**Background**

Crews who string power lines first need a light pilot rope across each span, over roads, rivers and trees. Climbing or shooting it across is slow and risky. An equipment supplier to line contractors wants an eight-rotor drone that carries the rope over the span and drops it by radio. Crews take it out of a van, fly several spans and pack it again, so field handling matters as much as flight.

**Goals**

- Carry 8 kg of rope load, either hanging or as an 80 N pull in tow. The usual load is 4 kg.
- Let go of the rope under the full 80 N within 0.5 s of the command.
- Hover for 25 minutes without load.
- With 4 kg on, stay level and hold heading after any one motor fails.
- Show the pilot the view ahead and straight down.
- Be set up and packed by hand, without tools or loose parts.

**Constraints**

- Blade tips stay within a 1.7 m circle in flight.
- Packed, with batteries off, it fits a van shelf of 1.7 m by 0.4 m.
- Ready to fly without rope, it weighs at most 10.5 kg.
- It runs on 22.2 V battery packs, which crews can already charge.
- The rope is 2 to 3.5 mm thick, with an eye at its end.
- It takes a level landing at three times its own weight.
- Use is outdoors in dry weather, with dust and humid air.
- Volume is 300 a year. The maker is a small builder of light machinery and has no means of working carbon fibre.

---

**What the rope asks of the rotors**

My first allowance for mass is 8.2 kg. The estimate by group is higher: arms 2.3, rotors with blades 1.2, hub 1.3, legs 0.4, release and camera 0.2, packs 3.8, together 9.2 kg. I use 9.2.

- Hanging 8 kg: 17.2 × 9.81 = 169 N of lift.
- Towing 80 N level: √(90² + 80²) = 120 N, so hanging governs.
- Landing: 3 × 90 N over two skids = 135 N each.

**Eight rotors in one plane**

| Layout | At the 1.7 m circle | Verdict |
|---|---|---|
| Eight arms, flat ring | 455 mm propellers fit | chosen, at 400 mm |
| Four arms, stacked pairs | 690 mm propellers fit | lower blades turn at the height of the rope's pin |

The flat ring keeps the blades 90 mm above the pin, so a rope in level tow passes under them. With 455 mm propellers, left in line with the arms, the packed length would be 1.69 m, which leaves 12 mm. I take 400 mm on a 1100 mm circle; neighbouring discs clear by 21 mm.

Each rotor should lift 30 N at 7750 rpm, an estimate from the blade shape. Together that is 241 N, or 1.43 times the full load.

If one motor stops, idling its opposite leaves 181 N, but four rotors then turn one way and two the other. To hold heading too, the others must give 30 N on the four nearest, 25 N opposite and 12 N on the last two: 170 N. That covers 4 kg (130 N), not 8 kg with any margin.

**Arms that fold flat**

Detachable arms are loose parts. Arms folded down would reach 516 mm below pivots that stand 240 mm above ground. So they swing in their own plane until all lie across the nose-to-tail line, four to each side.

The side arms pivot 80 mm from the centre. Folded, facing rotor caps clear by 2.2 mm as drawn. Play of 0.1 mm at each arm's stop, 36 mm from its pivot, takes 2 × 0.1 × 470 / 36 = 2.6 mm, so the stops must move outward or the pivots apart. The end arms pivot at 100 mm; at 80 mm their tubes would lie 43 mm from the side arms', and the 52 mm wide motor mounts would clash.

A gust can load a rotor with 36 N. At the saddle on the plate's rim, up to 430 mm inboard, that is 15.5 N m. A 25 × 1 mm aluminium tube (435 mm³) sees 36 MPa and bends about 2.5 mm.

Thrust presses the root socket onto the lower plate. Two disc springs under the pivot post's head press it there with 580 N, or at least 400 N with stack tolerance. In a 3 g landing the arm lifts its root with at most 3 × 4.3 × 430 / 40 = 139 N, so it stays seated.

At the rim the tube snaps into a saddle. A clip alone could work loose, so a captive thumb screw wedges its lower jaw upward. It backs off in 2.6 turns.

**Drives**

| Axis | Needs | Has |
|---|---|---|
| Rotor, hover with 8 kg | about 0.37 N m | 0.5 rated |
| Rotor, 30 N | about 0.53 N m | 0.6 peak |
| Rope release | 0.46 N m | 0.6 rated |
| Arm fold, held by friction | 1.6 N m | 2.4, at least 1.7 |

The rotor torques assume 70% propeller efficiency. The fold's least margin is 6% on an estimated friction, and heavier motors would use it up, so its disc springs have to be worked out anew. The bought 5010 motors of 400 rpm/V drive directly and bring their own bearings. At 22.2 V they run to 8880 rpm unloaded.

**Blades that fold and hold**

An 18 g blade centred 80 mm out pulls 0.018 × 0.08 × 812² = 950 N. Its eye, 17 mm across and 7 mm thick round an 8 mm brass bush, sees 15 MPa on average and about 47 MPa at the bush. A steel sleeve carries the pull into yoke and strap.

**Letting go under load**

A hook on the servo's 7 mm crank would hold 0.56 N m all flight, nearly its rating. Instead a 4 mm steel pin lies across a 6 mm slot in a fork, and the fork carries the rope. The servo overcomes only friction: 0.45 × 80 N at the rope's eye and 0.15 × 190 N in the bushes, about 65 N. The crank's 120° swing draws the pin 12.1 mm in 0.4 s and clears the slot by 1.6 mm. A 100° swing would clear it by only 0.2 mm, and play in the link could use that up. The fork sits under the centre, so the drop doesn't shift the balance.

**Legs**

Skids stand 345 mm apart on legs splayed 20°. A landing puts 135 N × 69 mm = 9.4 N m on each hinge. The detent pin, 13.5 mm from it, takes 700 N of its 12 kN. The legs fold outward by 60°, and the skids still stand below the camera.

**Materials and processes at 300 a year**

Eight arms make 2,400 of most arm pieces, which pays for moulds.

| Pieces | Material | Process and its demands |
|---|---|---|
| Bottom plate | aluminium 7075-T6 | laser cut; locating holes drilled |
| Top plate | FR4, six copper layers | circuit board; parts below, clear of arms |
| Arm and leg tubes; skids | aluminium 6061-T6; 7075-T6 | sawn, drilled; plain ends |
| Root sockets, saddles, mounts, skid tees | PA6-GF30 | injection moulded; draft, even walls |
| Blades | PA6-GF30, brass bush | moulded round the bush, two hands |
| Pivot posts, lock bolts | 7075-T6 | turned |
| Pivot sleeves; lock bushes, release pin | acetal; stainless 303 | turned |
| Rotor caps, mast foot, puck seat; mast | 6061-T6 | turned; sawn |
| Hub yokes, leg lugs, fork; leg clevises | 6061-T6 | milled; turned, then milled |
| Hub straps, link, servo bracket | 6061-T6, phosphor bronze, 5052-H32 | laser cut; bracket bent once |
| Motor plates, battery trays, camera plate | phenolic laminate | routed |
| Bumpers; battery pads | EPDM; foam | moulded; die cut |

Bought: motors, 40 A speed controllers, flight electronics, packs, servo, camera gimbal, springs, detent pins and connectors.

**Power and leads**

Two 16 Ah packs in parallel feed the top plate, which is also the power distribution board. It carries about 48 A in hover and 123 A with 8 kg, against an estimated 130 A steady. That is too close for an estimate; the heating of its copper has to be calculated. Each arm's leads run inside its tube, past the pivot on both sides of an insulating sleeve, with a free loop for the fold. Small leads end in keyed plugs.

**Assembly and service**

1. Fit spacers, release, legs and lock bolts to the bottom plate, then the electronics.
2. Build each arm on the bench and draw it down with its pivot post.
3. Plug in the signal leads and close the top plate, leading each arm's power plug up through a window; screw down the saddles.
4. Plug in the arms' power leads and the top plate's small leads; fit camera, propellers, battery trays, satellite receiver and packs.

A blade changes after two screws and the strap. An arm needs the top plate off.

**Check against the brief**

| Target | Verdict |
|---|---|
| 8 kg or 80 N | missed: estimated thrust is 1.43 times the loaded weight, for calm air only |
| Release in 0.5 s | 0.4 s of servo travel; to be tested under load |
| 25 min hover | 32 × 0.8 / 48 = 32 min estimated, less with heavier motors; to be tested |
| Motor out with 4 kg | 170 N against 130 N; control to be tested |
| View | met: 20° up to 90° down |
| No tools or loose parts | met: lock screws captive, leg pins on lanyards |
| 1.7 m circle | met: 1.5 m |
| Packed 1.7 × 0.4 m | met: 1.49 × 0.345 m, blades in line with the arms |
| 10.5 kg | 9.2 kg estimated, without the stronger motors; to be weighed |
| 22.2 V packs | met: 6 cells × 3.7 V |
| Rope 2 to 3.5 mm | met: 6 mm slot |
| Dust and humid air | not shown: motors are open and many screws are blackened steel; bearing seals and rust protection must be settled, then tested |
| Level landing at 3 g | to be tested; only the leg locks and the arms' roots are worked out, and they hold |

Weak spots, of which I accept only the rule against rain; the landing on one skid end waits for its test:

- With 8 kg on, a motor failure means dropping the rope at once. Stronger motors and propellers, no wider than these, must lift 2 × 18.5 × 9.81 / 8 = 45 N per rotor, the usual twofold thrust at the 10.5 kg limit; with one out, 170 × 45 / 30 = 255 N then hold the load. Speed controllers, plugs and top plate must bear their current, over 2√2 × 123 / 8 = 43 A each at full thrust; it and their mass have to be worked out.
- At full speed the blade's eye passes the roughly 40 MPa fatigue limit of moist nylon. Hover with 8 kg stays near 33 MPa. The limit is a rough one, so the eye must be made strong enough to stay below 40 / 1.5 = 27 MPa at full speed, with the new propellers too. Its width, thickness and bush have to be worked out from the new blades' pull.
- Landing on one skid end bends the leg hinge sideways; this is to be tested.
- Open heat sinks and motors rule out rain.
- Unplugging the packs is the only hard power cut. That puts hands among the propellers, so a guarded switch on the pilot's radio stops all motors first, and the crew goes near only when every rotor stands still. A faulty controller could still keep a motor running, so the top plate needs a main switch that can be opened from outside the propellers' reach.

The stronger motors and propellers, the stronger eye and the main switch aren't in the model that follows yet. All hold up its release, because each protects people near the drone or under the rope.

design.py (build123d, millimetres) builds the pieces and their assembly, and ends with product, the parts list, where each made piece names the folder of its shop programs. Its other words: bodies: what moves as one, the first standing still; joins: how the copies of a body hold; joints: a tree, each at 0 in the pose drawn; stops: copies that meet at the end of a range; loops: pins that close a linkage; followers: pushed along until they touch; cables: drawn only; order: each copy with the way it comes from, and how far; show: about six seconds of the product at work; limbs: a latch, tab or flap that bends as part of its piece; carries: the load of its use; yearly: how many are made in a year; spec: the ratings, loads, sizes and flows of such a product; drives: what moves each axis; tools: tool points with their payload; balances: it walks, flies, swims or balances. Part 1 of 4:

FILE: design.py
"""Eight-rotor power line stringing drone. The nose points to -y; arms 1 to 8 count anticlockwise from +x."""
import math
from functools import cache

from build123d import *


UP = (Align.CENTER, Align.CENTER, Align.MIN)
DOWN = (Align.CENTER, Align.CENTER, Align.MAX)
FLIP = Rot(180, 0, 0)
DRAFT, CORE_LEAN = 1.0, math.tan(math.radians(0.5))
M25_CLEAR, M3_CLEAR = 2.9, 3.4

# Rotor ring
ROTOR_R = 550
ARM_Z = 240
ARMS = range(1, 9)
ARM_ANGLE = {k: 45 * k - 22.5 for k in ARMS}
SIDE_ARMS, END_ARMS, NOSE_ARMS = (1, 4, 5, 8), (2, 3, 6, 7), (6, 7)
CCW_ARMS, CW_ARMS = (1, 3, 5, 7), (2, 4, 6, 8)
ROTOR_POSE = dict(zip(ARMS, (89, 86, 87, 89, 87, 90, 88, 88)))
BLADE_POSE = {(7, "b"): -3, (8, "a"): 6, (8, "b"): 4}
FOLD = {k: 180 * round(a / 180) - a for k, a in ARM_ANGLE.items()}  # every arm folds until it lies along x
SIDE_PIVOT_R, END_PIVOT_R = 80, 100
SIDE_SADDLE_R, END_SADDLE_R = 120, 160
PIVOT_R = {k: SIDE_PIVOT_R if k in SIDE_ARMS else END_PIVOT_R for k in ARMS}
SADDLE_R = {k: SIDE_SADDLE_R if k in SIDE_ARMS else END_SADDLE_R for k in ARMS}

TUBE_D, TUBE_WALL, SKID_D, SKID_WALL = 25, 1, 16, 1.5
TUBE_TAIL = 12  # behind the pivot
GROMMET_BORE, GROMMET_L, GROMMET_LIP, GROMMET_GRIP = 19.2, 6, 1.5, 0.6  # guards the leads where they leave the tube
TUBE_END = -43  # from the motor's axis
PEG_X, PEG_D, PEG_L, PEG_HOLE = -63, 4, 1.6, 4.2  # a peg in each half of the mount clocks it on its tube
LABEL_X, LABEL_L, LABEL_ARC, LABEL_T = -136, 38, 72, 0.15

# Centre plates; one quarter of each outline is listed
PLATE_GAP, TOP_T, BOTTOM_T = 35, 2, 2.5
DECK_Z, CEILING_Z = ARM_Z - PLATE_GAP / 2, ARM_Z + PLATE_GAP / 2
BELLY_Z, TOP_Z = DECK_Z - BOTTOM_T, CEILING_Z + TOP_T
PLATE_SIDE = [(117, 21), (122, 27), (122, 35), (100, 88)]
PLATE_END = [(32, 166), (26, 160)]
TOP_RIM = [*PLATE_SIDE, (92, 98), (80, 146), *PLATE_END]
BOTTOM_RIM = [*PLATE_SIDE, (91, 108), (98, 128), (93, 140), *PLATE_END]
RIM_R, WINDOW_R = 4, 3.5
BELL_WINDOW = [(34, 112), (44, 107), (50, 101), (63, 105), (61, 116), (64, 131), (52, 137), (45, 124), (37, 121)]  # the deck below is whole, for the sockets slide on it
LANE_WINDOW = [(25, 35), (32, 42), (32, 50), (25, 57)]  # one half of it; fore and aft between the packs
TOP_WINDOWS = [(0, 0, 90, 33), (99, 0, 14, 18), (-99, 0, 14, 18), (38, 76, 8, 12), (-38, 76, 8, 12)]  # x, y, length, width
PLUG_WINDOW = (64, 61, 32, 36)  # under the packs: each side arm's plug has its own, with a fingertip's room at both sides
BOTTOM_WINDOWS = [*[(x, y, 20, 34) for x in (-44, 44) for y in (-52, 52)], (44, 0, 28, 36), (-44, 0, 28, 36), (0, -136, 22, 14), (0, 132, 16, 10)]
EAR_HOLES = [(75, 133), (88, 131)]
SPACER_D, SPACER_TAP = 6, 12
STOP_OFFSET = (TUBE_D + SPACER_D) / 2
SIDE_STOP = (110, SIDE_PIVOT_R * math.sin(math.radians(ARM_ANGLE[1])) - STOP_OFFSET)  # a folded arm meets this spacer
END_STOP = (88, END_PIVOT_R * math.sin(math.radians(ARM_ANGLE[2])) - STOP_OFFSET)
LUG_POST, FORK_POST = (86, 11), 25
TRAY_NUT, NUT_HOLE, NUT_GRIP, NUT_D, NUT_T = (56, 30), 4.2, 0.09, 5.6, 1.5  # broaching nut under the top plate, for the tray's inner edge
BRACE_POST = (32, 127)  # ties the plates together between an end arm's pivot and its saddle
PIVOT_WASHER_D, PIVOT_WASHER_T = 9, 1.5

# Root socket
SOCKET_NOSE, SOCKET_D, SOCKET_BORE, SOCKET_PLAY = 26, 30, 25.2, 0.6
SOCKET_BOSS, SOCKET_SEAT_D, SOCKET_RIB, SOCKET_RIB_Y = 15, 21, 2, 7.5
SOCKET_ARCH = (-7, 20, 0.5)  # from, to, height: the socket stands on its two ends

# Arm pivot: a headed post, drawn down on the deck, squeezes two disc springs between hard shims onto the socket
# DIN 2093 C discs, 0.6 each into a travel of 0.9, press with 580 N, and with 400 to 635 N if the stack is 0.6 out either way:
# 2.4 N m of friction, 1.7 at the least, against the 1.6 N m of a folded arm's weight
DISC_D, DISC_BORE, DISC_T, DISC_FREE, DISC_SQUEEZE, DISC_SUNK = 25, 12.2, 0.7, 1.6, 0.6, 0.1
SHIM, SHIM_NEST = (18, 12, 0.5), (18.3, 0.3)  # DIN 988: outside, bore, thickness; diameter and depth of its nest in the socket
PIVOT_D, PIVOT_TAP, PIVOT_LEAD, PIVOT_HEAD_D, PIVOT_HEAD_T = 6, 8, (0.5, 1.5), 16, 0.8
SPIGOT_D, SPIGOT_L, SPIGOT_EDGE, SPIGOT_HOLE = 11.95, 3.6, 0.4, 12.6
DISC_Z = PLATE_GAP / 2 - PIVOT_HEAD_T - SHIM[2] - (DISC_FREE - DISC_SQUEEZE)  # over the tube's axis: where the discs' rims meet
DISC_SEAT = DISC_Z - (DISC_FREE - DISC_SQUEEZE) - SHIM[2]
# An insulating sleeve crosses socket and tube before the leads are drawn in: it keys the two, parts the leads and guides the post
GUARD_D, GUARD_GRIP, GUARD_HOLE, GUARD_BORE, GUARD_FLANGE_D, GUARD_FLANGE_T, GUARD_LEAD = 9, 0.06, 9.3, 6.2, 12, 1.2, (0.3, 0.5)  # lead-in outside and inside
GUARD_FOOT, GUARD_TOP = SOCKET_ARCH[2] - PLATE_GAP / 2, TUBE_D / 2 + 0.3

# Rim saddle: a clip with a stiff seat and upper jaw, and a sprung lower jaw that snaps behind the tube
SADDLE_W, SADDLE_BAND, SADDLE_LIP, SADDLE_FLARE, SADDLE_HEEL = 10, 2, 8, 0.8, 8
SADDLE_BOLTS, SADDLE_POST_D, SADDLE_WEB = (18.5, 27), 7.6, 3
SADDLE_PEG_X, SADDLE_PEG_D, SADDLE_PEG_L, SADDLE_PEG_HOLE = sum(SADDLE_BOLTS) / 2, 2, 2, 2.1
JAW_ROOT, JAW_CREST, JAW_TIP, JAW_T, JAW_GAP, JAW_FOOT = 14.5, -7, -11, 2.2, 2.5, 5
JAW_BARB, JAW_LEAD, JAW_BEND = 1.6, 25, 5
JAW_Y = JAW_GAP - PLATE_GAP / 2

# Arm lock: a captive thumb screw in the bottom plate lifts the lower jaw, which wedges the tube into the seat
BOLT_IN, BOLT_ACROSS = 2, 4  # from the saddle's middle and from the tube's axis
BOLT_THREAD, BOLT_PITCH, BOLT_HEAD_D, BOLT_HEAD_H, BOLT_EDGE, BOLT_TAKE_UP = 5, 0.8, 16, 5, 0.5, 1
BOLT_TIP_D, BOLT_LAND, BOLT_TIP_L, BOLT_NECK, BOLT_RELIEF, BOLT_COLLAR_D, BOLT_COLLAR_L = 4, 1, 2.2, 4.1, 2, 6.4, 1.1
CLIP_GROOVE, CLIP_D, CLIP_T, CLIP_PLAY = 3.2, 7, 0.6, 0.05  # DIN 6799 clip, which keeps the screw in its bush
BUSH_D, BUSH_HOLE, BUSH_L, BUSH_HEAD_D, BUSH_SINK = 9, 9.1, 8.5, 11.6, 12
BUSH_RECESS, BUSH_GLAND = (7.6, 1.2), (6.5, 2.5)  # diameter, depth: for the clip, and for the O-ring
RING_BORE, RING_CORD = 4, 1.5  # O-ring on the screw's neck, squeezed 20%: it keeps the screw from shaking loose
BOLT_L = JAW_GAP + BUSH_L + BOLT_TAKE_UP
BOLT_TRAVEL = JAW_GAP + BUSH_RECESS[1] - BOLT_LAND - CLIP_T

# Motor mount, from the motor's axis at the height of the tube's
NECK_X, NECK_HALF, NECK_BLEND = -90, 15.5, 4
NECK_SCREWS = [(x, y) for x in (-80, -47) for y in (-16.5, 16.5)]
BOSS_D, BOSS_H, CAP_EAR_H, HEAD_ROOM = 8, 8, 5, 6.4
# Each neck screw, done up to 0.3 N m, clamps a headed sleeve on its insert: the nylon carries none of its 600 N
LIMITER_D, LIMITER_BORE, LIMITER_HEAD_D, LIMITER_HEAD_T, LIMITER_HOLE = 4, 2.7, 6, 0.8, 4.1
INSERT_D, INSERT_L, INSERT_HOLE = 3.5, 4, 6  # the hole that an M2.5 heat-set insert asks for; its knurl, 0.4 larger, melts into the wall
BOWL_PLAN = [(-46, 17), (-18, 26), (34, 26)]
NOSE_PLAN = [(36, 26), (46, 16)]
BOWL_BAND, BOWL_SLOPE, MOUNT_WALL = 3, 36, 2.4
NOSE_X, NOSE_H, NOSE_SLOPE = 32, 5, 42
CAP_FRONT = -37
MOTOR_PLATE_T = 2.5
MOTOR_PLATE_PLAN = [(-36.5, 19), (-18, 24), (31.5, 24)]
PLATE_SCREWS = [(x, side * y) for x, y in ((-29, 16.5), (26, 19.5)) for side in (-1, 1)]
SHAFT_OPENING, LEAD_SLOT = 11, (21, 6, 14)  # x, length, width
ESC_X, ESC_L, ESC_W, ESC_H, SINK_L, SINK_W = -6, 40, 24, 7, 30, 16
MR30, MR30_IN, PHASE_PITCH = (13, 7, 5), 5, 3.5  # MR30 plug of the motor's leads: width, length, height
FLOOR_Z = MOUNT_WALL - NECK_HALF

# Motor, 5010 class
MOTOR_D, MOTOR_H, MOTOR_BASE_D, MOTOR_BASE_T, MOTOR_PCD = 57, 29.5, 49, 4.5, 25
STATOR_D, STATOR_H, STATOR_Z, SLOTS, POLES = 50, 10, 9, 24, 22
BELL_Z, BELL_TOP, BELL_WALL, MAGNET_T = 5, 26, 1.2, 2
SHAFT_D, STUD_H, SEAT_D, PROP_SCREW_Y = 4, 5, 18, 6
BEARING_D, BEARING_W, BEARING_TUBE_D, BEARING_TUBE_H = 13, 5, 17, 22
MOTOR_SCREWS = [(sx * MOTOR_PCD / 8 ** 0.5, sy * MOTOR_PCD / 8 ** 0.5) for sx in (-1, 1) for sy in (-1, 1)]

# Propeller hub
CAP_D, CAP_SKIN, CAP_H, CAP_RECESS, CAP_EDGE, PILOT_HOLE = 59, 1.5, 4, 55, 1.5, 4.1
# At 7750 rpm a blade pulls 950 N: 15 MPa across its eye and 47 at the bush; there 33 in hover with 8 kg, and 18 without
BLADE_PIVOT, ROOT_W, ROOT_L, ROOT_NECK_T, ROOT_BLEND, BLADE_FOLD = 26, 13, 11, 6, 6, 110
ROOT_D, ROOT_T = 17, 7
BLADE_BUSH = (8, 6, ROOT_T)  # moulded into the eye: outside, bore, length
ROOT_PAD = (7, 18, 8, ROOT_T / 2)  # from, to, width, height over the root's middle
ROOT_CORE = (7, 18, 4, -0.6)  # likewise, the hollow under it that evens the wall
YOKE_T, YOKE_END = 7.5, 14
YOKE_WAIST = [(19, YOKE_END / 2), (4, 10.5)]
POST_X, POST_W, POST_H = (12, BLADE_PIVOT - ROOT_D / 2 - 0.3), 10, 6.5
STRAP_T, STRAP_W, STRAP_END, STRAP_HOLE = 2, 10, 14, 6
# The blade's screw clamps a steel sleeve in the yoke; bush and strap are free on the sleeve, and a wave spring sets the friction
SLEEVE_D, SLEEVE_BORE, SLEEVE_L, SLEEVE_SCREW_L = 5.97, 3.2, 14, 18
BLADE_WASHER = (12, 6.4, 0.5)  # outside, bore, thickness
WAVE_D, WAVE_T, WAVE_GAP, WAVE_SUNK = 10, 0.2, 1.8, 0.2  # 2.8 free, it presses with 30 N: 0.05 N m of friction against the 0.01 N m of a blade's weight
YOKE_PILOT = SLEEVE_L - STRAP_T - WAVE_GAP - ROOT_T - BLADE_WASHER[2]
CAP_Z = MOTOR_PLATE_T + MOTOR_H
YOKE_Z = CAP_Z + CAP_SKIN
BLADE_Z = YOKE_Z + YOKE_T + BLADE_WASHER[2] + ROOT_T / 2
STRAP_Z = BLADE_Z + ROOT_T / 2 + WAVE_GAP
# Blade of 140 mm pitch: distance from the pivot, leading edge, trailing edge, back, face, thickness of the trailing edge, angle, lift
BLADE = [(5, 5.8, -5.8, 1.7, 1.7, 3.6, 0, 0), (9, 6.2, -6.2, 1.9, 1.8, 3.4, 3, 0), (14, 8, -9.5, 2.3, 1.7, 2.2, 10, 0.3),
         (20, 11, -16.5, 2.6, 1.2, 1.2, 16, 1), (26, 13.3, -23.5, 2.9, 0.9, 0.9, 19, 1.7), (32, 13.4, -27.6, 3, 0.8, 0.9, 19.5, 2),
         (40, 13, -28.2, 2.9, 0.7, 0.9, 18.5, 2), (55, 12.1, -24.5, 2.6, 0.6, 0.9, 15.5, 1.6), (75, 11, -19.8, 2.2, 0.5, 0.9, 12.5, 1.1),
         (100, 10, -15.5, 1.8, 0.4, 0.9, 10, 0.6), (125, 9.2, -11.9, 1.4, 0.4, 0.9, 8.5, 0.3), (147, 8.5, -9.1, 1.1, 0.4, 0.9, 7.3, 0.1),
         (160, 8.1, -7.5, 1, 0.3, 0.9, 6.8, 0), (166, 6.8, -6.8, 0.9, 0.3, 0.9, 6.6, 0), (171, 3.6, -6.2, 0.8, 0.3, 0.9, 6.5, 0),
         (174, 0.5, -5.2, 0.6, 0.3, 0.9, 6.4, 0)]

# Legs
LEG_X, LEG_SPLAY, LEG_L, BUMPER_D = 103, 20, 203, 26
LEG_Z = BUMPER_D / 2 + LEG_L * math.cos(math.radians(LEG_SPLAY))
LEG_FOLD = 60  # folded, the skids still stand lower than the camera
LUG_BASE, LUG_HALF, LUG_BASE_T, LUG_T, LUG_R, LUG_HEEL, LUG_BACK, LUG_FILLET = (-23, 13), 20, 4, 8.5, 20, 8, -14, 6.5
LUG_TOP = BELLY_Z - LEG_Z
HINGE_D, HINGE_GRIP, LOCK_R, LOCK_HOLE = 6, 20, 13.5, 5.1
LOCK_D, LOCK_GRIP, LOCK_TIP, LOCK_BALL, LOCK_BALL_OUT = 5, 20, 6, 2, 0.45  # detent pin 5 x 20
LOCK_SHOULDER, LOCK_TAB, LOCK_EYE, PULL_RING = (8, 2), (3, 10), (2.4, 7.3), (22, 1.5)  # each across, then its height or wire
CLEVIS_D, CLEVIS_L, CLEVIS_W, CLEVIS_SLOT, CLEVIS_FLOOR = 29, 56, 19.8, LUG_T + 0.2, LUG_R + 0.1
CHEEK_W, CHEEK_FILLET, CLEVIS_SEAT, CLEVIS_BOLT, CLEVIS_SPOT, SPOT_D = 16, 4.5, 24, 42, 13.4, 8
TEE_H, TEE_HALF, TEE_WALL, TEE_SEAT, TEE_BOLT, TEE_PAD = 40, 20, 2.5, 14, 28, 0.2
TEE_COLLAR_D, TEE_COLLAR_L, TEE_LEAD, SKID_BORE = 32, 5, 0.5, SKID_D + 0.2
TEE_FLOOR = (9.8, 6.5)  # radius and height of the hollow under the leg
SKID_L = 278
BUMPER_L, BUMPER_BORE, BUMPER_END, BUMPER_GROOVES = 31, 15.2, 4, (8, 15.5, 23)

# Packs
PACK_X, PACK_L, PACK_W, PACK_H, PACK_EDGE, PACK_CAP = 75, 200, 56, 78, 3, 2
COLLAR_H, TRAY_L, TRAY_T, PAD_T, PAD_HOLE = 4, 172, 2, 4, 8  # tray and pad
TRAY_HOLES = [(x - PACK_X, side * y) for x, y in (TRAY_NUT, END_STOP) for side in (-1, 1)]
TRAY_WINDOW = (52, 30, 30)  # y, length, width
PAD_SIZE, BELT_W, BELT_T = (PACK_W - 4, TRAY_L), 20, 1.5
BELT_LAP, BUCKLE = (34, 56), (26, 12, 3)  # the strap's end on top and down the side; width, height, thickness
TAG_L, TAG_W, TAG_T, TAG_DROOP, TAG_TURN = 44, 12, 0.3, 45, -35  # flag label on the left pack's red lead
TRAY_Z = TOP_Z + COLLAR_H
PACK_Z = TRAY_Z + TRAY_T + PAD_T
PACK_LEAD_D, LEAD_BULGE, LEAD_Y, LEAD_Z, LEAD_LEAN = 5.5, (36, 27), PACK_L / 2 + 14, PACK_Z + 24, 0.3  # where the red and the black lead pass the pack's corner
INLET_X, INLET_Y, INLET_PITCH, XT90 = 12.5, 136, 10.9, (21, 24, 10.5)  # XT90 plug: width, length, height
INLET_PAD_HOLE, INLET_BEAD = 3.8, (50, 13, 2.5)  # solder pads, and the bead of resin over them: length, width, height

# The arms' sockets under the top plate, XT60
XT60, XT60_PITCH, XT60_BODY, XT60_NOSE = (15.5, 18, 8.2), 7.2, (-1.8, 7.6), 7.7  # the plug's width, length, height; the body from the pins
SIDE_OUTLET, END_OUTLET = (88, PLUG_WINDOW[1]), (-14, 20.5)  # of arms 1 and 2; an end arm's leads cross over, so that folding doesn't pull them
OUTLET_PAD_HOLE, OUTLET_BEAD, WIRE_Y, XT60_TRAVEL = 2.7, (16, 8, 2), 7.2, 9

# Mast and satellite receiver
MAST_Y, MAST_D, MAST_L, MAST_SCREW_X = -130, 6, 38, 14
FOOT_D, FOOT_T, FOOT_BOSS, FOOT_H, FOOT_EDGE, FOOT_SEAT, SET_SCREW_Z = 36, 2.5, 14, 22, 2, 4, 15
SEAT_PLATE_D, SEAT_T, SEAT_BOSS, SEAT_H, SEAT_EDGE = 30, 2, 10, 10, 0.5
PUCK_D, PUCK_H, PUCK_LID = 62, 14, 46
PUCK_Z = TOP_Z + FOOT_SEAT + MAST_L + SEAT_T

# Rope release: the pin lies across the tow and draws toward -x, and the slot is open fore, aft and down
FORK_T, FORK_FLANGE, FORK_FLANGE_T, FORK_PRONGS, FORK_FILLET = 14, 30, 4, (-8, 17), 6.5  # prongs, bushes and pin are measured along the draw
ROPE_GAP, ROPE_ROOF, PIN_DROP, PIN_D = 6, 13, 25, 3.98
FORK_H = PIN_DROP + FORK_T / 2
PIN_BUSH = (5.5, 4, 4)  # outside, bore, length; lined with PTFE
PIN_BUSHES = (-ROPE_GAP / 2 - PIN_BUSH[2], ROPE_GAP / 2, FORK_PRONGS[1] - PIN_BUSH[2])
PIN_TIP, PIN_NECK, PIN_HEAD_D, PIN_HEAD_L, PIN_COLLAR, PIN_EYE = -7.5, FORK_PRONGS[1] + 0.5, 10, 13, 3, 25.5
CRANK, SWING, LINK_L, LINK_W, LINK_T, LINK_PLAY, LINK_HOLE = 7, 60, 27, 9, 2, 0.5, 4.2
SHOULDER_D, SHOULDER_THREAD = 3.97, 4
PIN_FLAT = -(LINK_T + LINK_PLAY) / 2  # the link pulls on the pin's axis
SERVO_L, SERVO_W, SERVO_EARS, SERVO_EAR_T, SERVO_UP, SERVO_DOWN, SERVO_AXIS = 40.4, 20, 54.5, 2.5, 10, 26.7, 10.1  # standard servo case
SERVO_HOLES, SERVO_WINDOW, WASHER_T = (49.5, 10), (SERVO_L + 0.5, SERVO_W + 0.5), 0.5
HORN_D, HORN_TOP, HORN_T = 20, 16.6, 4  # disc horn with four M3 on a circle of 14
PIN_Z = BELLY_Z - PIN_DROP
SERVO_Y, SERVO_Z = PIN_FLAT - HORN_TOP, PIN_Z + CRANK - 1
CRANK_Z = SERVO_Z - CRANK * math.cos(math.radians(SWING))
CRANK_X = -PIN_EYE - math.sqrt(LINK_L ** 2 - (CRANK_Z - PIN_Z) ** 2)
SERVO_X = CRANK_X - CRANK * math.sin(math.radians(SWING))
BRACKET_X = SERVO_X + SERVO_L / 2 - SERVO_AXIS
BRACKET_T, BRACKET_L, BRACKET_H, BRACKET_FLANGE, BRACKET_SCREW = 2, 60, 35, 15, (9, 24)

# Camera
CAMERA_PLATE_Y, CAMERA_PLATE, CAMERA_PLATE_T, CAMERA_DROP = -143, (44, 50), 2, 8
CAMERA_POSTS = [(x, y) for x in (-16, 16) for y in (-126, -153)]
DAMPER_D, DAMPER_NECK, DAMPER_BORE, DAMPER_LIP = 11, 6, 3.5, (7.4, 1.5)  # hollow silicone balls carry the plate
VIDEO_AERIAL = (4, 24, 22)  # diameter, behind the pan axis, length
CAMERA_SLOT, GIMBAL_SCREW_X = (-162, 22, 6), 7  # y, length, width
GIMBAL_SLOT = (11, 7)  # length, width; the gimbal's lead goes through with its plug on
PAN_Y, PAN_D, PAN_H, TILT_Y, TILT_Z = -136, 24, 8, -160, 183
DRUM_D, DRUM_HALF, TILT_MOTOR_L, LENS_D, LENS_OUT = 30, 14, 12, 19, 19
CAMERA_PLATE_Z = BELLY_Z - CAMERA_DROP - CAMERA_PLATE_T

# Control units: y, length, width, height
CONTROLLER, INERTIAL, POWER_UNIT = (-50, 54, 39, 15), (0, 41, 30.5, 26), (-107, 39.5, 27.6, 10)
RECEIVER, LAMP = (-75, 36, 24, 14), (150, 25, 18, 8)  # both under the belly
AERIAL_D, AERIAL_L, AERIAL_X, AERIAL_SPREAD = 3, 48, 8, 45
PLUG, PLUG_IN, PLUG_KEY, PLUG_GRIP = (14, 2.5, 7.6), 8, 0.8, 0.04  # three-pin servo plug, keyed; the contacts' grip is drawn as a light press
PORTS = [CONTROLLER[0] + 5 * i for i in range(-2, 4)]  # on each side; a port has one signal, 5 V and ground
PORT_Z = DECK_Z + CONTROLLER[3] / 2

# The other small leads end in keyed, latched plugs, and each circuit has a size of its own
GH, CLIK_MATE = (1.25, 4.5, 4.2, 3), (2, 6, 6.9, 4)  # JST and Molex: pitch, the socket's width beyond its pins, its height and length, the plug's length outside it
FEED_LEAD, SERVO_LEAD = (2, CLIK_MATE), (3, CLIK_MATE)  # pins and family
COMMAND_LEAD, BUS_LEAD, CAMERA_LEAD, SUPPLY_LEAD = (3, GH), (4, GH), (5, GH), (6, GH)
LATCH_WALL, LATCH_W, LATCH_H = 0.7, 3, 1.2
FEED_AT, CAMERA_AT = (-12, -150), (12, -150)  # these two sockets look down, just inside the nose
WINDOW_SOCKET_X = TOP_WINDOWS[0][2] / 2 + 1  # the servo's and the command's look into the middle window, one from each end
UNIT_SOCKET_Z, UNIT_SOCKET_X = 6, 10
LEAD_D, LEAD_CLIP, LEAD_CLIP_T = 2.2, 10, 0.8  # self-adhesive clips take the pull off the plugs
SERVO_CLIP, PUCK_CLIP = (-48, -26.5), (-24, -95)  # on the deck, and on the top plate


def four(x, y):
    return [(x, y), (-x, y), (-x, -y), (x, -y)]


def ring(quarter):
    """A whole outline from its first quarter."""
    half = [*quarter, *[(-x, y) for x, y in reversed(quarter)]]
    return [*half, *[(-x, -y) for x, y in half]]


def both_sides(half):
    """A whole outline from the half that lies toward +y, listed along +x."""
    return [*[(x, -y) for x, y in half], *reversed(half)]


def on_arm(k, r, across=0):
    a = math.radians(ARM_ANGLE[k])
    return (r * math.cos(a) - across * math.sin(a), r * math.sin(a) + across * math.cos(a))


PIVOTS = [on_arm(k, PIVOT_R[k]) for k in ARMS]
SADDLE_HOLES = [on_arm(k, SADDLE_R[k], -math.copysign(y, FOLD[k])) for k in ARMS for y in SADDLE_BOLTS]
SADDLE_PEGS = [on_arm(k, SADDLE_R[k], -math.copysign(SADDLE_PEG_X, FOLD[k])) for k in ARMS]
ARM_LOCKS = [on_arm(k, SADDLE_R[k] - BOLT_IN, math.copysign(BOLT_ACROSS, FOLD[k])) for k in ARMS]
TRAY_POSTS, TRAY_NUTS = four(*END_STOP), four(*TRAY_NUT)
LUG_POSTS = four(*LUG_POST) + four(*SIDE_STOP)
FORK_POSTS = [(0, -FORK_POST), (0, FORK_POST)]
BRACE_POSTS = four(*BRACE_POST)
SPACERS = TRAY_POSTS + LUG_POSTS + FORK_POSTS + BRACE_POSTS
THROUGH_BOTH = PIVOTS + SADDLE_HOLES + SPACERS
QUARTER = {k: (math.copysign(1, x), math.copysign(1, y)) for k, (x, y) in zip(ARMS, PIVOTS)}
OUTLETS = {k: (sx * SIDE_OUTLET[0], sy * SIDE_OUTLET[1], 90 * sx) if k in SIDE_ARMS else (sx * END_OUTLET[0], sy * END_OUTLET[1], 90 - 90 * sy)
           for k, (sx, sy) in QUARTER.items()}  # x, y, and the turn of the mouth from +y
OUTLET_PADS = [(x + pole * XT60_PITCH / 2 * math.cos(math.radians(turn)), y + pole * XT60_PITCH / 2 * math.sin(math.radians(turn)))
               for x, y, turn in OUTLETS.values() for pole in (-1, 1)]  # minus, plus
INLET_PADS = [(side * INLET_X + pole * INLET_PITCH / 2, INLET_Y) for side in (1, -1) for pole in (1, -1)]  # minus, plus
MAST_SCREWS = [(side * MAST_SCREW_X, MAST_Y) for side in (-1, 1)]
BRACKET_SCREWS = [(BRACKET_X + side * BRACKET_SCREW[1], SERVO_Y + BRACKET_SCREW[0]) for side in (-1, 1)]
EAR_SCREWS = four(SERVO_HOLES[0] / 2, SERVO_HOLES[1] / 2)


# ---- Hub ----

def plate_sketch(rim, windows, holes):
    with BuildSketch() as plate:
        Polygon(*ring(rim), align=None)
        fillet(plate.vertices(), RIM_R)
        for x, y, length, width in windows:
            with Locations((x, y)):
                RectangleRounded(length, width, WINDOW_R, mode=Mode.SUBTRACT)
        with Locations(*holes):
            Circle(M3_CLEAR / 2, mode=Mode.SUBTRACT)
    return plate.sketch


def make_top_plate():
    """The power distribution board, bare."""
    outline = plate_sketch(TOP_RIM, TOP_WINDOWS + [(x, y, *PLUG_WINDOW[2:]) for x, y in four(*PLUG_WINDOW[:2])], THROUGH_BOTH + MAST_SCREWS)
    with BuildPart() as plate:
        extrude(outline, TOP_T, dir=(0, 0, 1))
        for window in (BELL_WINDOW, [*LANE_WINDOW, *[(-x, y) for x, y in reversed(LANE_WINDOW)]]):
            with BuildSketch() as shaped:
                Polygon(*window, align=None)
                fillet(shaped.vertices(), WINDOW_R)
                mirror(about=Plane.YZ)
                mirror(about=Plane.XZ)
            extrude(amount=TOP_T, both=True, mode=Mode.SUBTRACT)
        for spots, d in ((TRAY_NUTS, NUT_HOLE), (OUTLET_PADS, OUTLET_PAD_HOLE), (INLET_PADS, INLET_PAD_HOLE)):
            with Locations(*[(x, y, TOP_T) for x, y in spots]):
                Hole(d / 2)
    return plate.part


def bottom_sketch():
    return plate_sketch(BOTTOM_RIM, BOTTOM_WINDOWS, THROUGH_BOTH + [spot for hole in EAR_HOLES for spot in four(*hole)])


def make_bottom_plate():
    outline = bottom_sketch()
    with BuildPart() as plate:
        extrude(outline, BOTTOM_T, dir=(0, 0, 1))
        for spots, d in ((SADDLE_PEGS, SADDLE_PEG_HOLE), (CAMERA_POSTS, DAMPER_NECK), (BRACKET_SCREWS, 3)):
            with Locations(*[(x, y, BOTTOM_T) for x, y in spots]):
                Hole(d / 2)
        with Locations(*[(x, y, BOTTOM_T) for x, y in ARM_LOCKS]):
            CounterSinkHole(BUSH_HOLE / 2, BUSH_SINK / 2, counter_sink_angle=90)
    return plate.part


def make_root_socket():
    """Bonded on the tube's inner end; the disc springs on its seat press its two feet on the deck."""
    length, middle, half = TUBE_TAIL + SOCKET_NOSE, (SOCKET_NOSE - TUBE_TAIL) / 2, PLATE_GAP / 2
    with BuildPart() as socket:
        with BuildSketch():
            with Locations((middle, 0)):
                Rectangle(length - 1, 2 * SOCKET_RIB_Y + SOCKET_RIB + 0.6)
        extrude(amount=half, taper=DRAFT)
        with BuildSketch(Plane.XY.offset(half)):
            with Locations((middle, 0)):
                Rectangle(length - 1.6 - 2 * SOCKET_RIB, 2 * SOCKET_RIB_Y - SOCKET_RIB)
        extrude(amount=-half, taper=DRAFT, mode=Mode.SUBTRACT)
        mirror(about=Plane.XY)
        split(bisect_by=Plane.XY.offset(half - SOCKET_PLAY), keep=Keep.BOTTOM)
        with Locations((SOCKET_ARCH[0], 0, -half)):
            Box(SOCKET_ARCH[1] - SOCKET_ARCH[0], SOCKET_D, SOCKET_ARCH[2], align=(Align.MIN, Align.CENTER, Align.MIN), mode=Mode.SUBTRACT)
        with Locations(Location((middle, 0, 0), (0, 90, 0))):
            Cylinder(SOCKET_D / 2, length)
        Cone(SOCKET_SEAT_D / 2 + 0.3, SOCKET_SEAT_D / 2, DISC_SEAT + SHIM_NEST[1], align=UP)
        Cone(SOCKET_BOSS / 2 - 0.3, SOCKET_BOSS / 2 + 0.3, -GUARD_FOOT - GUARD_FLANGE_T, align=DOWN)
        with BuildSketch(Plane.XY.offset(DISC_SEAT + SHIM_NEST[1])):  # room for the discs
            Rectangle(DISC_D + 2, SOCKET_D)
        extrude(amount=half, taper=-DRAFT, mode=Mode.SUBTRACT)
        with Locations((0, 0, DISC_SEAT)):
            Cone(SHIM_NEST[0] / 2, SHIM_NEST[0] / 2 + 0.1, SHIM_NEST[1], align=UP, mode=Mode.SUBTRACT)
        with Locations(*[Location((middle, 0, 0), (0, turn, 0)) for turn in (-90, 90)]):
            Cone(SOCKET_BORE / 2, SOCKET_BORE / 2 + length / 2 * CORE_LEAN, length / 2, align=UP, mode=Mode.SUBTRACT)
        Cylinder(SPIGOT_HOLE / 2, half, align=UP, mode=Mode.SUBTRACT)
        Cylinder(GUARD_HOLE / 2, half, align=DOWN, mode=Mode.SUBTRACT)
    return socket.part


def make_pivot_post():
    """Its tapered foot stands on z = 0; the spigot centres shims and discs, and the head carries the top plate."""
    with BuildPart() as post:
        Cone(PIVOT_D / 2 - PIVOT_LEAD[0], PIVOT_D / 2, PIVOT_LEAD[1], align=UP)
        with Locations((0, 0, PLATE_GAP)):
            Cylinder(SPIGOT_D / 2, PIVOT_HEAD_T + SPIGOT_L, align=DOWN)
            chamfer(post.edges().filter_by_position(Axis.Z, PLATE_GAP / 2, PLATE_GAP).sort_by(Axis.Z)[0], SPIGOT_EDGE)
            Cylinder(PIVOT_D / 2, PLATE_GAP - PIVOT_LEAD[1], align=DOWN)
            Cylinder(PIVOT_HEAD_D / 2, PIVOT_HEAD_T, align=DOWN)
            Hole(1.25)  # tap drill
        with Locations((0, 0, 0), (0, 0, PLATE_GAP - PIVOT_TAP)):
            Cylinder(1.5, PIVOT_TAP, align=UP, mode=Mode.SUBTRACT)
    return post.part


def make_pivot_sleeve():
    """z = 0 is the tube's axis. It is pressed in from below, until its flange meets the socket's boss."""
    with BuildPart() as guard:
        with Locations((0, 0, GUARD_FOOT)):
            Cylinder(GUARD_FLANGE_D / 2, GUARD_FLANGE_T, align=UP)
            Cylinder((GUARD_D + GUARD_GRIP) / 2, GUARD_TOP - GUARD_FOOT, align=UP)
        chamfer(guard.edges().sort_by(Axis.Z)[-1], GUARD_LEAD[0])
        with Locations((0, 0, GUARD_TOP)):
            CounterSinkHole(GUARD_BORE / 2, GUARD_BORE / 2 + GUARD_LEAD[1], counter_sink_angle=90)
    return guard.part


def make_rim_saddle():
    """The tube lies along z and swings in from -x; y points up. The web bears on the top plate, and a peg finds the bottom plate."""
    r, outer, top = TUBE_D / 2, TUBE_D / 2 + SADDLE_BAND, PLATE_GAP / 2
    back, crest = JAW_Y + JAW_T, JAW_BARB - r
    tip = crest - (JAW_CREST - JAW_TIP) * math.tan(math.radians(JAW_LEAD))
    with BuildPart() as saddle:
        with BuildSketch():
            Circle(outer)
            Rectangle(SADDLE_LIP, outer, align=(Align.MAX, Align.MIN))
            with Locations((-SADDLE_LIP, -SADDLE_HEEL)):
                Rectangle(2 * outer, 2 * outer, align=Align.MIN, mode=Mode.INTERSECT)
        extrude(amount=SADDLE_W / 2, taper=DRAFT)
        with BuildSketch() as jaw:
            Polygon((JAW_TIP, JAW_Y), (SADDLE_BOLTS[0], JAW_Y), (SADDLE_BOLTS[0], JAW_Y + JAW_FOOT), (JAW_ROOT, JAW_Y + JAW_FOOT), (JAW_ROOT, back),
                    (0, back), (-BOLT_ACROSS, crest), (JAW_CREST, crest), (JAW_TIP, tip), align=None)
            fillet(jaw.vertices().sort_by_distance((JAW_ROOT, back))[0], JAW_T / 2)
        extrude(amount=SADDLE_W / 2, taper=DRAFT)
        mirror(about=Plane.XY)
        with BuildSketch():
            Polygon((-SADDLE_LIP, top), (-SADDLE_LIP, -SADDLE_HEEL), (SADDLE_BOLTS[0], -SADDLE_HEEL), (SADDLE_BOLTS[0], -top),
                    (SADDLE_BOLTS[1], -top), (SADDLE_BOLTS[1], top), align=None)
        extrude(amount=SADDLE_WEB / 2, both=True)
        with Locations(*[Location((x, 0, 0), (90, 0, 0)) for x in SADDLE_BOLTS]):
            Cylinder(SADDLE_POST_D / 2, PLATE_GAP)
        with Locations(Location((SADDLE_PEG_X, -top, 0), (90, 0, 0))):
            Cone(SADDLE_PEG_D / 2, SADDLE_PEG_D / 2 - 0.1, SADDLE_PEG_L, align=UP)
        with BuildSketch():
            Circle(r)
            Polygon((0, r), (-SADDLE_LIP, r + SADDLE_FLARE), (-SADDLE_LIP, -SADDLE_HEEL), (0, -SADDLE_HEEL), align=None)  # the mouth
        extrude(amount=SADDLE_W, both=True, mode=Mode.SUBTRACT)
        with Locations(*[Location((x, 0, 0), (turn, 0, 0)) for x in SADDLE_BOLTS for turn in (-90, 90)]):
            Cone(M3_CLEAR / 2, M3_CLEAR / 2 + top * CORE_LEAN, top, align=UP, mode=Mode.SUBTRACT)
    return saddle.part


def make_lock_bush():
    """Bonded in the bottom plate; z = 0 is its countersunk head, flush with the deck."""
    with BuildPart() as bush:
        with BuildSketch(Plane.XZ):
            Polygon((0, 0), (0, -BUSH_L), (BUSH_D / 2, -BUSH_L), (BUSH_D / 2, (BUSH_D - BUSH_SINK) / 2),
                    (BUSH_HEAD_D / 2, (BUSH_HEAD_D - BUSH_SINK) / 2), (BUSH_HEAD_D / 2, 0), align=None)
        revolve(axis=Axis.Z)
        chamfer(bush.edges().sort_by(Axis.Z)[0], 0.3)
        CounterBoreHole(BOLT_THREAD / 2, BUSH_RECESS[0] / 2, BUSH_RECESS[1])
        with Locations((0, 0, -BUSH_L)):
            Cylinder(BUSH_GLAND[0] / 2, BUSH_GLAND[1], align=UP, mode=Mode.SUBTRACT)
        chamfer(bush.edges().group_by(Axis.Z)[0].sort_by(SortBy.LENGTH)[0], 0.3)
    return bush.part


def make_arm_lock_bolt():
    """z = 0 is the tip, which bears on the jaw; the head's rim is knurled."""
    with BuildPart() as bolt:
        with Locations((0, 0, -BOLT_L)):
            Cylinder(BOLT_HEAD_D / 2, BOLT_HEAD_H, align=DOWN)
            chamfer(bolt.edges().sort_by(Axis.Z)[-1], BOLT_EDGE)
            Cylinder(BOLT_COLLAR_D / 2, BOLT_COLLAR_L, align=UP)
            Cylinder(BOLT_NECK / 2, BOLT_COLLAR_L + BOLT_RELIEF, align=UP)
        with Locations((0, 0, -BOLT_TIP_L)):
            Cylinder(BOLT_THREAD / 2, BOLT_L - BOLT_COLLAR_L - BOLT_RELIEF - BOLT_TIP_L, align=DOWN)
        chamfer(bolt.edges().sort_by(Axis.Z)[-1], 0.4)
        Cylinder(BOLT_TIP_D / 2, BOLT_TIP_L, align=DOWN)
        with BuildSketch(Plane.XZ):
            with Locations((CLIP_GROOVE / 2, -BOLT_LAND)):
                Rectangle(BOLT_TIP_D, CLIP_T + CLIP_PLAY, align=(Align.MIN, Align.MAX))
        revolve(axis=Axis.Z, mode=Mode.SUBTRACT)
    return bolt.part


# ---- Arms ----

def arm_reach(pivot_r):
    return ROTOR_R - pivot_r


def arm_tube(pivot_r):
    """Along x, from the pivot."""
    with BuildPart() as tube:
        with BuildSketch(Plane.YZ.offset(-TUBE_TAIL)):
            Circle(TUBE_D / 2)
            Circle(TUBE_D / 2 - TUBE_WALL, mode=Mode.SUBTRACT)
        extrude(amount=TUBE_TAIL + arm_reach(pivot_r) + TUBE_END)
        Cylinder(GUARD_D / 2, 2 * TUBE_D, mode=Mode.SUBTRACT)
        with Locations((arm_reach(pivot_r) + PEG_X, 0, 0)):
            Cylinder(PEG_HOLE / 2, 2 * TUBE_D, mode=Mode.SUBTRACT)
    return tube.part


def make_side_arm_tube():
    return arm_tube(SIDE_PIVOT_R)


def make_end_arm_tube():
    return arm_tube(END_PIVOT_R)


def make_grommet():
    """z = 0 is the tube's end; the shank lies inside it."""
    with BuildPart() as grommet:
        Cylinder(TUBE_D / 2 - 0.3, GROMMET_LIP, align=DOWN)
        Cylinder((TUBE_D + GROMMET_GRIP) / 2 - TUBE_WALL, GROMMET_L, align=UP)
        Cylinder(GROMMET_BORE / 2, 2 * GROMMET_L, mode=Mode.SUBTRACT)
        fillet(grommet.edges().group_by(Axis.Z)[0].sort_by(SortBy.LENGTH)[0], 1)
        chamfer(grommet.edges().group_by(Axis.Z)[-1].sort_by(SortBy.LENGTH)[-1], 0.5)
    return grommet.part


def neck(end, front):
    """The upper half of the eight-sided neck; front is its end's outline as seen from the side."""
    flat = NECK_HALF * math.tan(math.radians(22.5))
    lean = math.tan(math.radians(DRAFT))
    with BuildPart() as half:
        with BuildSketch(Plane.YZ.offset(NECK_X)) as section:
            Polygon((NECK_HALF, 0), (NECK_HALF - flat * lean, flat), (flat, NECK_HALF), (-flat, NECK_HALF),
                    (flat * lean - NECK_HALF, flat), (-NECK_HALF, 0), align=None)
            fillet(section.vertices().filter_by(lambda v: v.Y > 1), NECK_BLEND)
        extrude(amount=end - NECK_X)
        with BuildSketch(Plane.XZ):
            Polygon((NECK_X, 0), (end, 0), *front, (NECK_X + NECK_HALF * lean, NECK_HALF), align=None)
        extrude(amount=NECK_HALF + 1, both=True, mode=Mode.INTERSECT)
    return half.part


@cache
def cap_body():
    shell = neck(CAP_FRONT, [(CAP_FRONT - 0.2, 9), (TUBE_END + 1, NECK_HALF)])
    with BuildPart() as body:
        add(shell)
        with Locations(*[(x, y, CAP_EAR_H) for x, y in NECK_SCREWS]):
            Cone(HEAD_ROOM / 2, HEAD_ROOM / 2 + 0.4, NECK_HALF, align=UP, mode=Mode.SUBTRACT)
            Cone(BOSS_D / 2 + 0.15, BOSS_D / 2, CAP_EAR_H, align=DOWN)
    return body.part


def make_mount_cap():
    """Upper half of the neck; it closes solid on the tray, and both are bonded to the tube."""
    body = cap_body()
    with BuildPart() as cap:
        add(body)
        with BuildSketch():
            Polygon((NECK_X - 1, 0), (CAP_FRONT - 2.6, 0), (CAP_FRONT - 3, 8), (TUBE_END + 0.5, SOCKET_BORE / 2), (NECK_X - 1, SOCKET_BORE / 2), align=None)
        revolve(axis=Axis.X, mode=Mode.SUBTRACT)
        with Locations((PEG_X, 0, SOCKET_BORE / 2 + 0.1)):
            Cone(PEG_D / 2 - 0.1, PEG_D / 2, PEG_L, align=DOWN)
        with Locations(*NECK_SCREWS):
            Cylinder(LIMITER_HOLE / 2, CAP_EAR_H, align=UP, mode=Mode.SUBTRACT)
    return cap.part


def bowl(plan, inset, depth):
    """A steep band under the rim, then sides that slope in."""
    with BuildPart() as solid:
        with BuildSketch():
            Polygon(*both_sides(plan), align=None)
            if inset:
                offset(amount=-inset, kind=Kind.INTERSECTION)
        extrude(amount=-BOWL_BAND, taper=DRAFT)
        extrude(solid.faces().sort_by(Axis.Z)[0], depth - BOWL_BAND, taper=BOWL_SLOPE)
    return solid.part


def hood(inset, height):
    """The faceted nose in front of the motor plate."""
    start, lean = NOSE_X + inset, (NOSE_H + BOWL_BAND) * math.tan(math.radians(DRAFT))
    with BuildPart() as solid:
        with BuildSketch(mode=Mode.PRIVATE) as plan:
            Polygon(*both_sides([BOWL_PLAN[1], *NOSE_PLAN]), align=None)
            if inset:
                offset(amount=-inset, kind=Kind.INTERSECTION)
        extrude(plan.sketch, height, taper=NOSE_SLOPE)
        extrude(plan.sketch, -BOWL_BAND, taper=-DRAFT if inset else DRAFT)
        with BuildSketch(Plane.XZ):
            Polygon((start, -BOWL_BAND), (2 * start, -BOWL_BAND), (2 * start, NOSE_H), (start + lean, NOSE_H), align=None)
        extrude(amount=NOSE_X, both=True, mode=Mode.INTERSECT)
    return solid.part


@cache
def tray_body():
    shell, dish, nose = neck(-32, [(-33, NECK_HALF)]), bowl(BOWL_PLAN, 0, NECK_HALF), hood(0, NOSE_H)
    with BuildPart() as body:
        add(shell, rotation=(180, 0, 0))
        add([dish, nose])
        with Locations(*NECK_SCREWS, *PLATE_SCREWS):
            Cone(BOSS_D / 2 - 0.4, BOSS_D / 2, BOSS_H, align=DOWN)
    return body.part


@cache
def nose_pocket():
    return hood(MOUNT_WALL, NOSE_H - MOUNT_WALL)


def make_mount_tray():
    """Lower half of the neck, and the bowl that holds the speed controller under the motor plate."""
    body, room, pocket = tray_body(), bowl(BOWL_PLAN, MOUNT_WALL + 0.2, -FLOOR_Z), nose_pocket()
    with BuildPart() as tray:
        add(body)
        with BuildPart(mode=Mode.SUBTRACT):
            add(room)
            with Locations(*NECK_SCREWS, *PLATE_SCREWS):
                Cone(BOSS_D / 2 - 0.1, BOSS_D / 2 - 0.6, NECK_HALF, align=DOWN, mode=Mode.SUBTRACT)
            with Locations(Location((NECK_X - 1, 0, 0), (0, 90, 0))):
                Cylinder(SOCKET_BORE / 2, ESC_X - ESC_L / 2 - NECK_X, align=UP)
        add(pocket, mode=Mode.SUBTRACT)
        with Locations((PEG_X, 0, -SOCKET_BORE / 2 - 0.1)):
            Cone(PEG_D / 2, PEG_D / 2 - 0.1, PEG_L, align=UP)
        with Locations((ESC_X, 0, FLOOR_Z)):  # the heat sink looks out here
            Box(SINK_L + 0.6, SINK_W + 0.6, MOUNT_WALL, align=DOWN, mode=Mode.SUBTRACT)
        with Locations(*NECK_SCREWS, *PLATE_SCREWS):
            Cylinder(INSERT_D / 2, INSERT_HOLE, align=DOWN, mode=Mode.SUBTRACT)
    return tray.part


def make_motor_plate():
    with BuildPart() as plate:
        with BuildSketch() as plan:
            Polygon(*both_sides(MOTOR_PLATE_PLAN), align=None)
            fillet(plan.vertices(), 2)
            Circle(SHAFT_OPENING / 2, mode=Mode.SUBTRACT)
            with Locations((LEAD_SLOT[0], 0)):
                SlotOverall(LEAD_SLOT[2], LEAD_SLOT[1], rotation=90, mode=Mode.SUBTRACT)
            with Locations(*MOTOR_SCREWS):
                Circle(M3_CLEAR / 2, mode=Mode.SUBTRACT)
            with Locations(*PLATE_SCREWS):
                Circle(M25_CLEAR / 2, mode=Mode.SUBTRACT)
        extrude(amount=MOTOR_PLATE_T)
    return plate.part


def make_label():
    with BuildPart() as label:
        with BuildSketch(Plane.XZ):
            with Locations((0, TUBE_D / 2)):
                Rectangle(LABEL_L, LABEL_T, align=Align.MIN)
        revolve(axis=Axis.X, revolution_arc=LABEL_ARC)
    return label.part


def make_speed_controller():
    with BuildPart() as esc:
        Box(ESC_L, ESC_W, ESC_H, align=UP)
        fillet(esc.edges().filter_by(Axis.X), 1.5)
        Box(SINK_L, SINK_W, 0.6, align=DOWN)
        with GridLocations(0, (SINK_W - 1) / 5, 1, 6):
            Box(SINK_L, 1, MOUNT_WALL, align=DOWN)
        with Locations((-ESC_L / 2, 0, ESC_H)):  # socket of the motor's plug
            Box(MR30[1], MR30[0], MR30[2], align=(Align.MIN, Align.CENTER, Align.MIN))
        with BuildSketch(Plane.YZ.offset(MR30[1] - ESC_L / 2)) as mouth:
            with Locations((0, ESC_H + MR30[2] / 2)):
                Rectangle(MR30[0] - 1.6, MR30[2] - 1.6)
            chamfer(mouth.vertices().group_by(Axis.Y)[-1], 1)  # key
        extrude(amount=-MR30_IN, mode=Mode.SUBTRACT)
    return esc.part


def make_motor_plug():
    """x = 0 is the socket's mouth."""
    with BuildPart() as plug:
        Box(MR30[1], MR30[0], MR30[2] - 0.4, align=(Align.MIN, Align.CENTER, Align.CENTER))
        chamfer(plug.edges().filter_by(Axis.X).group_by(Axis.Z)[-1], 1.2)
        with BuildSketch(Plane.YZ) as nose:
            Rectangle(MR30[0] - 1.6 + PLUG_GRIP, MR30[2] - 1.6 + PLUG_GRIP)
            chamfer(nose.vertices().group_by(Axis.Y)[-1], 1)
        extrude(amount=0.5 - MR30_IN)
    return plug.part


# ---- Motor ----

def make_motor_base():
    with BuildPart() as base:
        with BuildSketch():
            Circle(MOTOR_BASE_D / 2)
            with PolarLocations(MOTOR_BASE_D / 2, 4):
                Circle(8, mode=Mode.SUBTRACT)  # air and leads pass between the four arms
            with Locations(*MOTOR_SCREWS):
                Circle(1.5, mode=Mode.SUBTRACT)
        extrude(amount=MOTOR_BASE_T)
        Cylinder(BEARING_TUBE_D / 2, BEARING_TUBE_H, align=UP)
        Cylinder(BEARING_D / 2 - 1, BEARING_TUBE_H, align=UP, mode=Mode.SUBTRACT)
        with Locations((0, 0, 0), (0, 0, BEARING_TUBE_H - BEARING_W)):
            Cylinder(BEARING_D / 2, BEARING_W, align=UP, mode=Mode.SUBTRACT)
    return base.part


def make_motor_stator():
    with BuildPart() as stator:
        with Locations((0, 0, STATOR_Z + STATOR_H / 2)):
            Cylinder(STATOR_D / 2, STATOR_H)
            Cylinder(STATOR_D / 2 - 1.5, STATOR_H + 6)  # the coils stand out above and below the stack
            Cylinder(BEARING_TUBE_D / 2, MOTOR_H, mode=Mode.SUBTRACT)
            with PolarLocations(STATOR_D / 2 - 4, SLOTS):
                Box(10, 1, MOTOR_H, mode=Mode.SUBTRACT)
    return stator.part


def make_motor_bearing():
    with BuildPart() as bearing:
        Cylinder(BEARING_D / 2, BEARING_W, align=UP)
        Cylinder(SHAFT_D / 2 + 0.02, BEARING_W, align=UP, mode=Mode.SUBTRACT)
    return bearing.part

def make_motor_bell():
    inner = MOTOR_D / 2 - BELL_WALL
    with BuildPart() as bell:
        with BuildSketch(Plane.XZ):
            Polygon((inner, BELL_Z), (MOTOR_D / 2, BELL_Z), (MOTOR_D / 2, BELL_TOP - 0.8), (MOTOR_D / 2 - 0.8, BELL_TOP), (SEAT_D / 2, BELL_TOP),
                    (SEAT_D / 2, MOTOR_H), (SHAFT_D / 2, MOTOR_H), (SHAFT_D / 2, MOTOR_H + STUD_H - 0.4), (SHAFT_D / 2 - 0.4, MOTOR_H + STUD_H),
                    (0, MOTOR_H + STUD_H), (0, -1.6), (SHAFT_D / 2, -1.6), (SHAFT_D / 2, -0.7), (3.5, -0.7), (3.5, -0.1), (SHAFT_D / 2, -0.1),
                    (SHAFT_D / 2, BEARING_TUBE_H + 0.1), (3.2, BEARING_TUBE_H + 0.1), (3.2, BEARING_TUBE_H + 0.6), (SEAT_D / 2, BEARING_TUBE_H + 0.6),
                    (SEAT_D / 2 + 1.5, BELL_TOP - 2), (inner, BELL_TOP - 2), align=None)  # with shaft and circlip
        revolve(axis=Axis.Z)
        with Locations((0, 0, STATOR_Z + STATOR_H / 2)):
            with PolarLocations(inner - MAGNET_T / 2 + 0.1, POLES):
                Box(MAGNET_T + 0.2, 5.6, STATOR_H)
        with Locations((0, 0, BELL_TOP)):
            with PolarLocations(MOTOR_D / 3, 6):
                Cylinder(6.5, 2, align=DOWN, mode=Mode.SUBTRACT)  # air windows
        with Locations((0, PROP_SCREW_Y, MOTOR_H), (0, -PROP_SCREW_Y, MOTOR_H)):
            Cylinder(1.5, 6.4, align=DOWN, mode=Mode.SUBTRACT)
    return bell.part


# ---- Propeller ----

def make_rotor_cap():
    """z = 0 is the face that lies on the motor's seat."""
    with BuildPart() as cap:
        with Locations((0, 0, CAP_SKIN)):
            Cylinder(CAP_D / 2, CAP_H, align=DOWN)
        fillet(cap.edges().sort_by(Axis.Z)[-1], CAP_EDGE)
        Cylinder(CAP_RECESS / 2, CAP_H, align=DOWN, mode=Mode.SUBTRACT)
        Cylinder(PILOT_HOLE / 2, CAP_H, align=UP, mode=Mode.SUBTRACT)
        with Locations((0, PROP_SCREW_Y), (0, -PROP_SCREW_Y)):
            Cylinder(M3_CLEAR / 2, CAP_H, align=UP, mode=Mode.SUBTRACT)
    return cap.part


def make_hub_yoke():
    """The lower bar of the hub; its two posts end the blades' fold."""
    with BuildPart() as yoke:
        with BuildSketch() as plan:
            SlotCenterToCenter(2 * BLADE_PIVOT, YOKE_END)
            Polygon(*ring(YOKE_WAIST), align=None)
            fillet(plan.vertices().filter_by(lambda v: abs(v.X) < BLADE_PIVOT - 1), 8)
        extrude(amount=YOKE_T)
        with Locations(*[(side * sum(POST_X) / 2, 0, YOKE_T) for side in (-1, 1)]):
            Box(POST_X[1] - POST_X[0], POST_W, POST_H, align=UP)
        with Locations((0, 0, YOKE_T)):
            Hole(PILOT_HOLE / 2)
            with Locations((0, PROP_SCREW_Y), (0, -PROP_SCREW_Y)):
                Hole(M3_CLEAR / 2)
            with Locations((BLADE_PIVOT, 0), (-BLADE_PIVOT, 0)):
                CounterBoreHole(1.5, STRAP_HOLE / 2, YOKE_PILOT)  # the sleeve stands on the counterbore's floor and takes the blade's pull
    return yoke.part


def make_hub_strap():
    with BuildPart() as strap:
        with BuildSketch() as plan:
            Rectangle(2 * BLADE_PIVOT, STRAP_W)
            with Locations((BLADE_PIVOT, 0), (-BLADE_PIVOT, 0)):
                Circle(STRAP_END / 2)
            fillet(plan.vertices().filter_by(lambda v: abs(v.X) < BLADE_PIVOT and abs(v.Y) > 1), 6)
            with Locations((BLADE_PIVOT, 0), (-BLADE_PIVOT, 0)):
                Circle(STRAP_HOLE / 2, mode=Mode.SUBTRACT)
        extrude(amount=STRAP_T)
    return strap.part


def aerofoil(x, lead, trail, back, face, edge, angle, lift):
    def point(u, height):
        y = lead + (trail - lead) * u
        fullness = 10 * (0.2969 * u ** 0.5 - 0.126 * u - 0.3516 * u ** 2 + 0.2843 * u ** 3 - 0.1036 * u ** 4)  # NACA four-digit thickness
        return y, lift + y * math.tan(math.radians(angle)) + height * fullness + math.copysign(edge / 2 * u ** 0.5, height)

    chord = [(i / 6) ** 2 for i in range(1, 7)]
    points = [*[point(u, back) for u in reversed(chord)], point(0, back), *[point(u, -face) for u in chord]]
    with BuildSketch(Plane.YZ.offset(x)) as section:
        with BuildLine():
            add(Edge.make_spline([Vector(p) for p in points], parameters=list(range(len(points)))))
            Line(points[-1], points[0])
        make_face()
    return section.sketch


@cache
def make_ccw_blade():
    sections = [aerofoil(*row) for row in BLADE]
    with BuildPart() as blade:
        loft(sections)
        with BuildSketch() as root:
            Circle(ROOT_D / 2)
            Rectangle(ROOT_L, ROOT_W, align=(Align.MIN, Align.CENTER))
            fillet(root.vertices().filter_by(lambda v: 0 < v.X < ROOT_D / 2), ROOT_BLEND)
            fillet(root.vertices().group_by(Axis.X)[-1], 1.5)
        extrude(amount=ROOT_NECK_T / 2, both=True)
        with Locations((0, 0, ROOT_NECK_T / 2), Pos(0, 0, -ROOT_NECK_T / 2) * FLIP):
            Cone(ROOT_D / 2 - 0.2, ROOT_D / 2 - 0.7, (ROOT_T - ROOT_NECK_T) / 2, align=UP)
        with BuildSketch(Plane.XY.offset(ROOT_PAD[3])):
            with Locations((ROOT_PAD[0], 0)):
                RectangleRounded(ROOT_PAD[1] - ROOT_PAD[0], ROOT_PAD[2], 1.5, align=(Align.MIN, Align.CENTER))
        extrude(amount=0.5 - ROOT_PAD[3], taper=-5 * DRAFT)
        with BuildSketch(Plane.XY.offset(ROOT_CORE[3])):
            with Locations(((ROOT_CORE[0] + ROOT_CORE[1]) / 2, 0)):
                SlotOverall(ROOT_CORE[1] - ROOT_CORE[0], ROOT_CORE[2])
        extrude(amount=-ROOT_T, taper=-5 * DRAFT, mode=Mode.SUBTRACT)
        Cylinder(BLADE_BUSH[0] / 2, ROOT_T, mode=Mode.SUBTRACT)
    return blade.part


def make_cw_blade():
    other_hand = make_ccw_blade()
    with BuildPart() as blade:
        add(other_hand)
        mirror(about=Plane.XZ, mode=Mode.REPLACE)
    return blade.part


def make_blade_bush():
    outside, bore, length = BLADE_BUSH
    with BuildPart() as bush:
        Cylinder(outside / 2, length)
        Hole(bore / 2)
        chamfer(bush.edges().group_by(Axis.Z)[0].sort_by(SortBy.LENGTH)[0], 0.3)  # leads it onto the sleeve
    return bush.part


# ---- Legs ----

def down_leg(distance, fold=0):
    return (distance * math.sin(math.radians(LEG_SPLAY + fold)), -distance * math.cos(math.radians(LEG_SPLAY + fold)))


LUG_HOLES = [(x - LEG_X, y) for x, y in LUG_POSTS if x > 0]
LOCK_HOLES = [down_leg(LOCK_R, fold) for fold in (0, LEG_FOLD)]


def lug_sketch():
    """About the hinge; the flats at both ends of its arc stop the leg."""
    toe, knee, under = Vector(down_leg(LUG_R)), Vector(down_leg(LUG_R, LEG_FOLD)), LUG_TOP - LUG_BASE_T
    heel = toe + Vector(-LUG_HEEL, 0).rotate(Axis.Z, LEG_SPLAY)
    hip = knee + Vector(LUG_HEEL, 0).rotate(Axis.Z, LEG_SPLAY + LEG_FOLD)
    with BuildSketch() as web:
        with BuildLine():
            Polyline(knee, hip, (hip.X, LUG_TOP), (LUG_BASE[0], LUG_TOP), (LUG_BASE[0], under), (LUG_BACK, under), (LUG_BACK, 0), heel, toe)
            RadiusArc(toe, knee, -LUG_R)
        make_face()
        fillet(web.vertices().sort_by_distance((LUG_BACK, under))[0], LUG_FILLET)
    return web.sketch


def make_leg_lug():
    """The hinge lies along y."""
    web = Plane.XZ * lug_sketch()
    with BuildPart() as lug:
        extrude(web, LUG_T / 2, both=True)
        with Locations(Plane.XZ):
            Cylinder(HINGE_D / 2, LUG_T, mode=Mode.SUBTRACT)
            with Locations(*LOCK_HOLES):
                Cylinder(LOCK_HOLE / 2, LUG_T, mode=Mode.SUBTRACT)
        with BuildSketch(Plane.XY.offset(LUG_TOP)):
            with Locations((sum(LUG_BASE) / 2, 0)):
                Rectangle(LUG_BASE[1] - LUG_BASE[0], 2 * LUG_HALF)
            with Locations(*LUG_HOLES):
                Circle(M3_CLEAR / 2, mode=Mode.SUBTRACT)
        extrude(amount=-LUG_BASE_T)
    return lug.part


def cheek_sketch():
    with BuildSketch() as cheek:
        Circle(CHEEK_W / 2)
        Rectangle(CHEEK_W, CLEVIS_L, align=(Align.CENTER, Align.MAX))
        with Locations((0, -CLEVIS_FLOOR)):
            Rectangle(2 * CLEVIS_D, CLEVIS_L, align=(Align.CENTER, Align.MAX))
        fillet(cheek.vertices().filter_by(lambda v: abs(v.X) < CHEEK_W and v.Y < -1), CHEEK_FILLET)
    return cheek.sketch
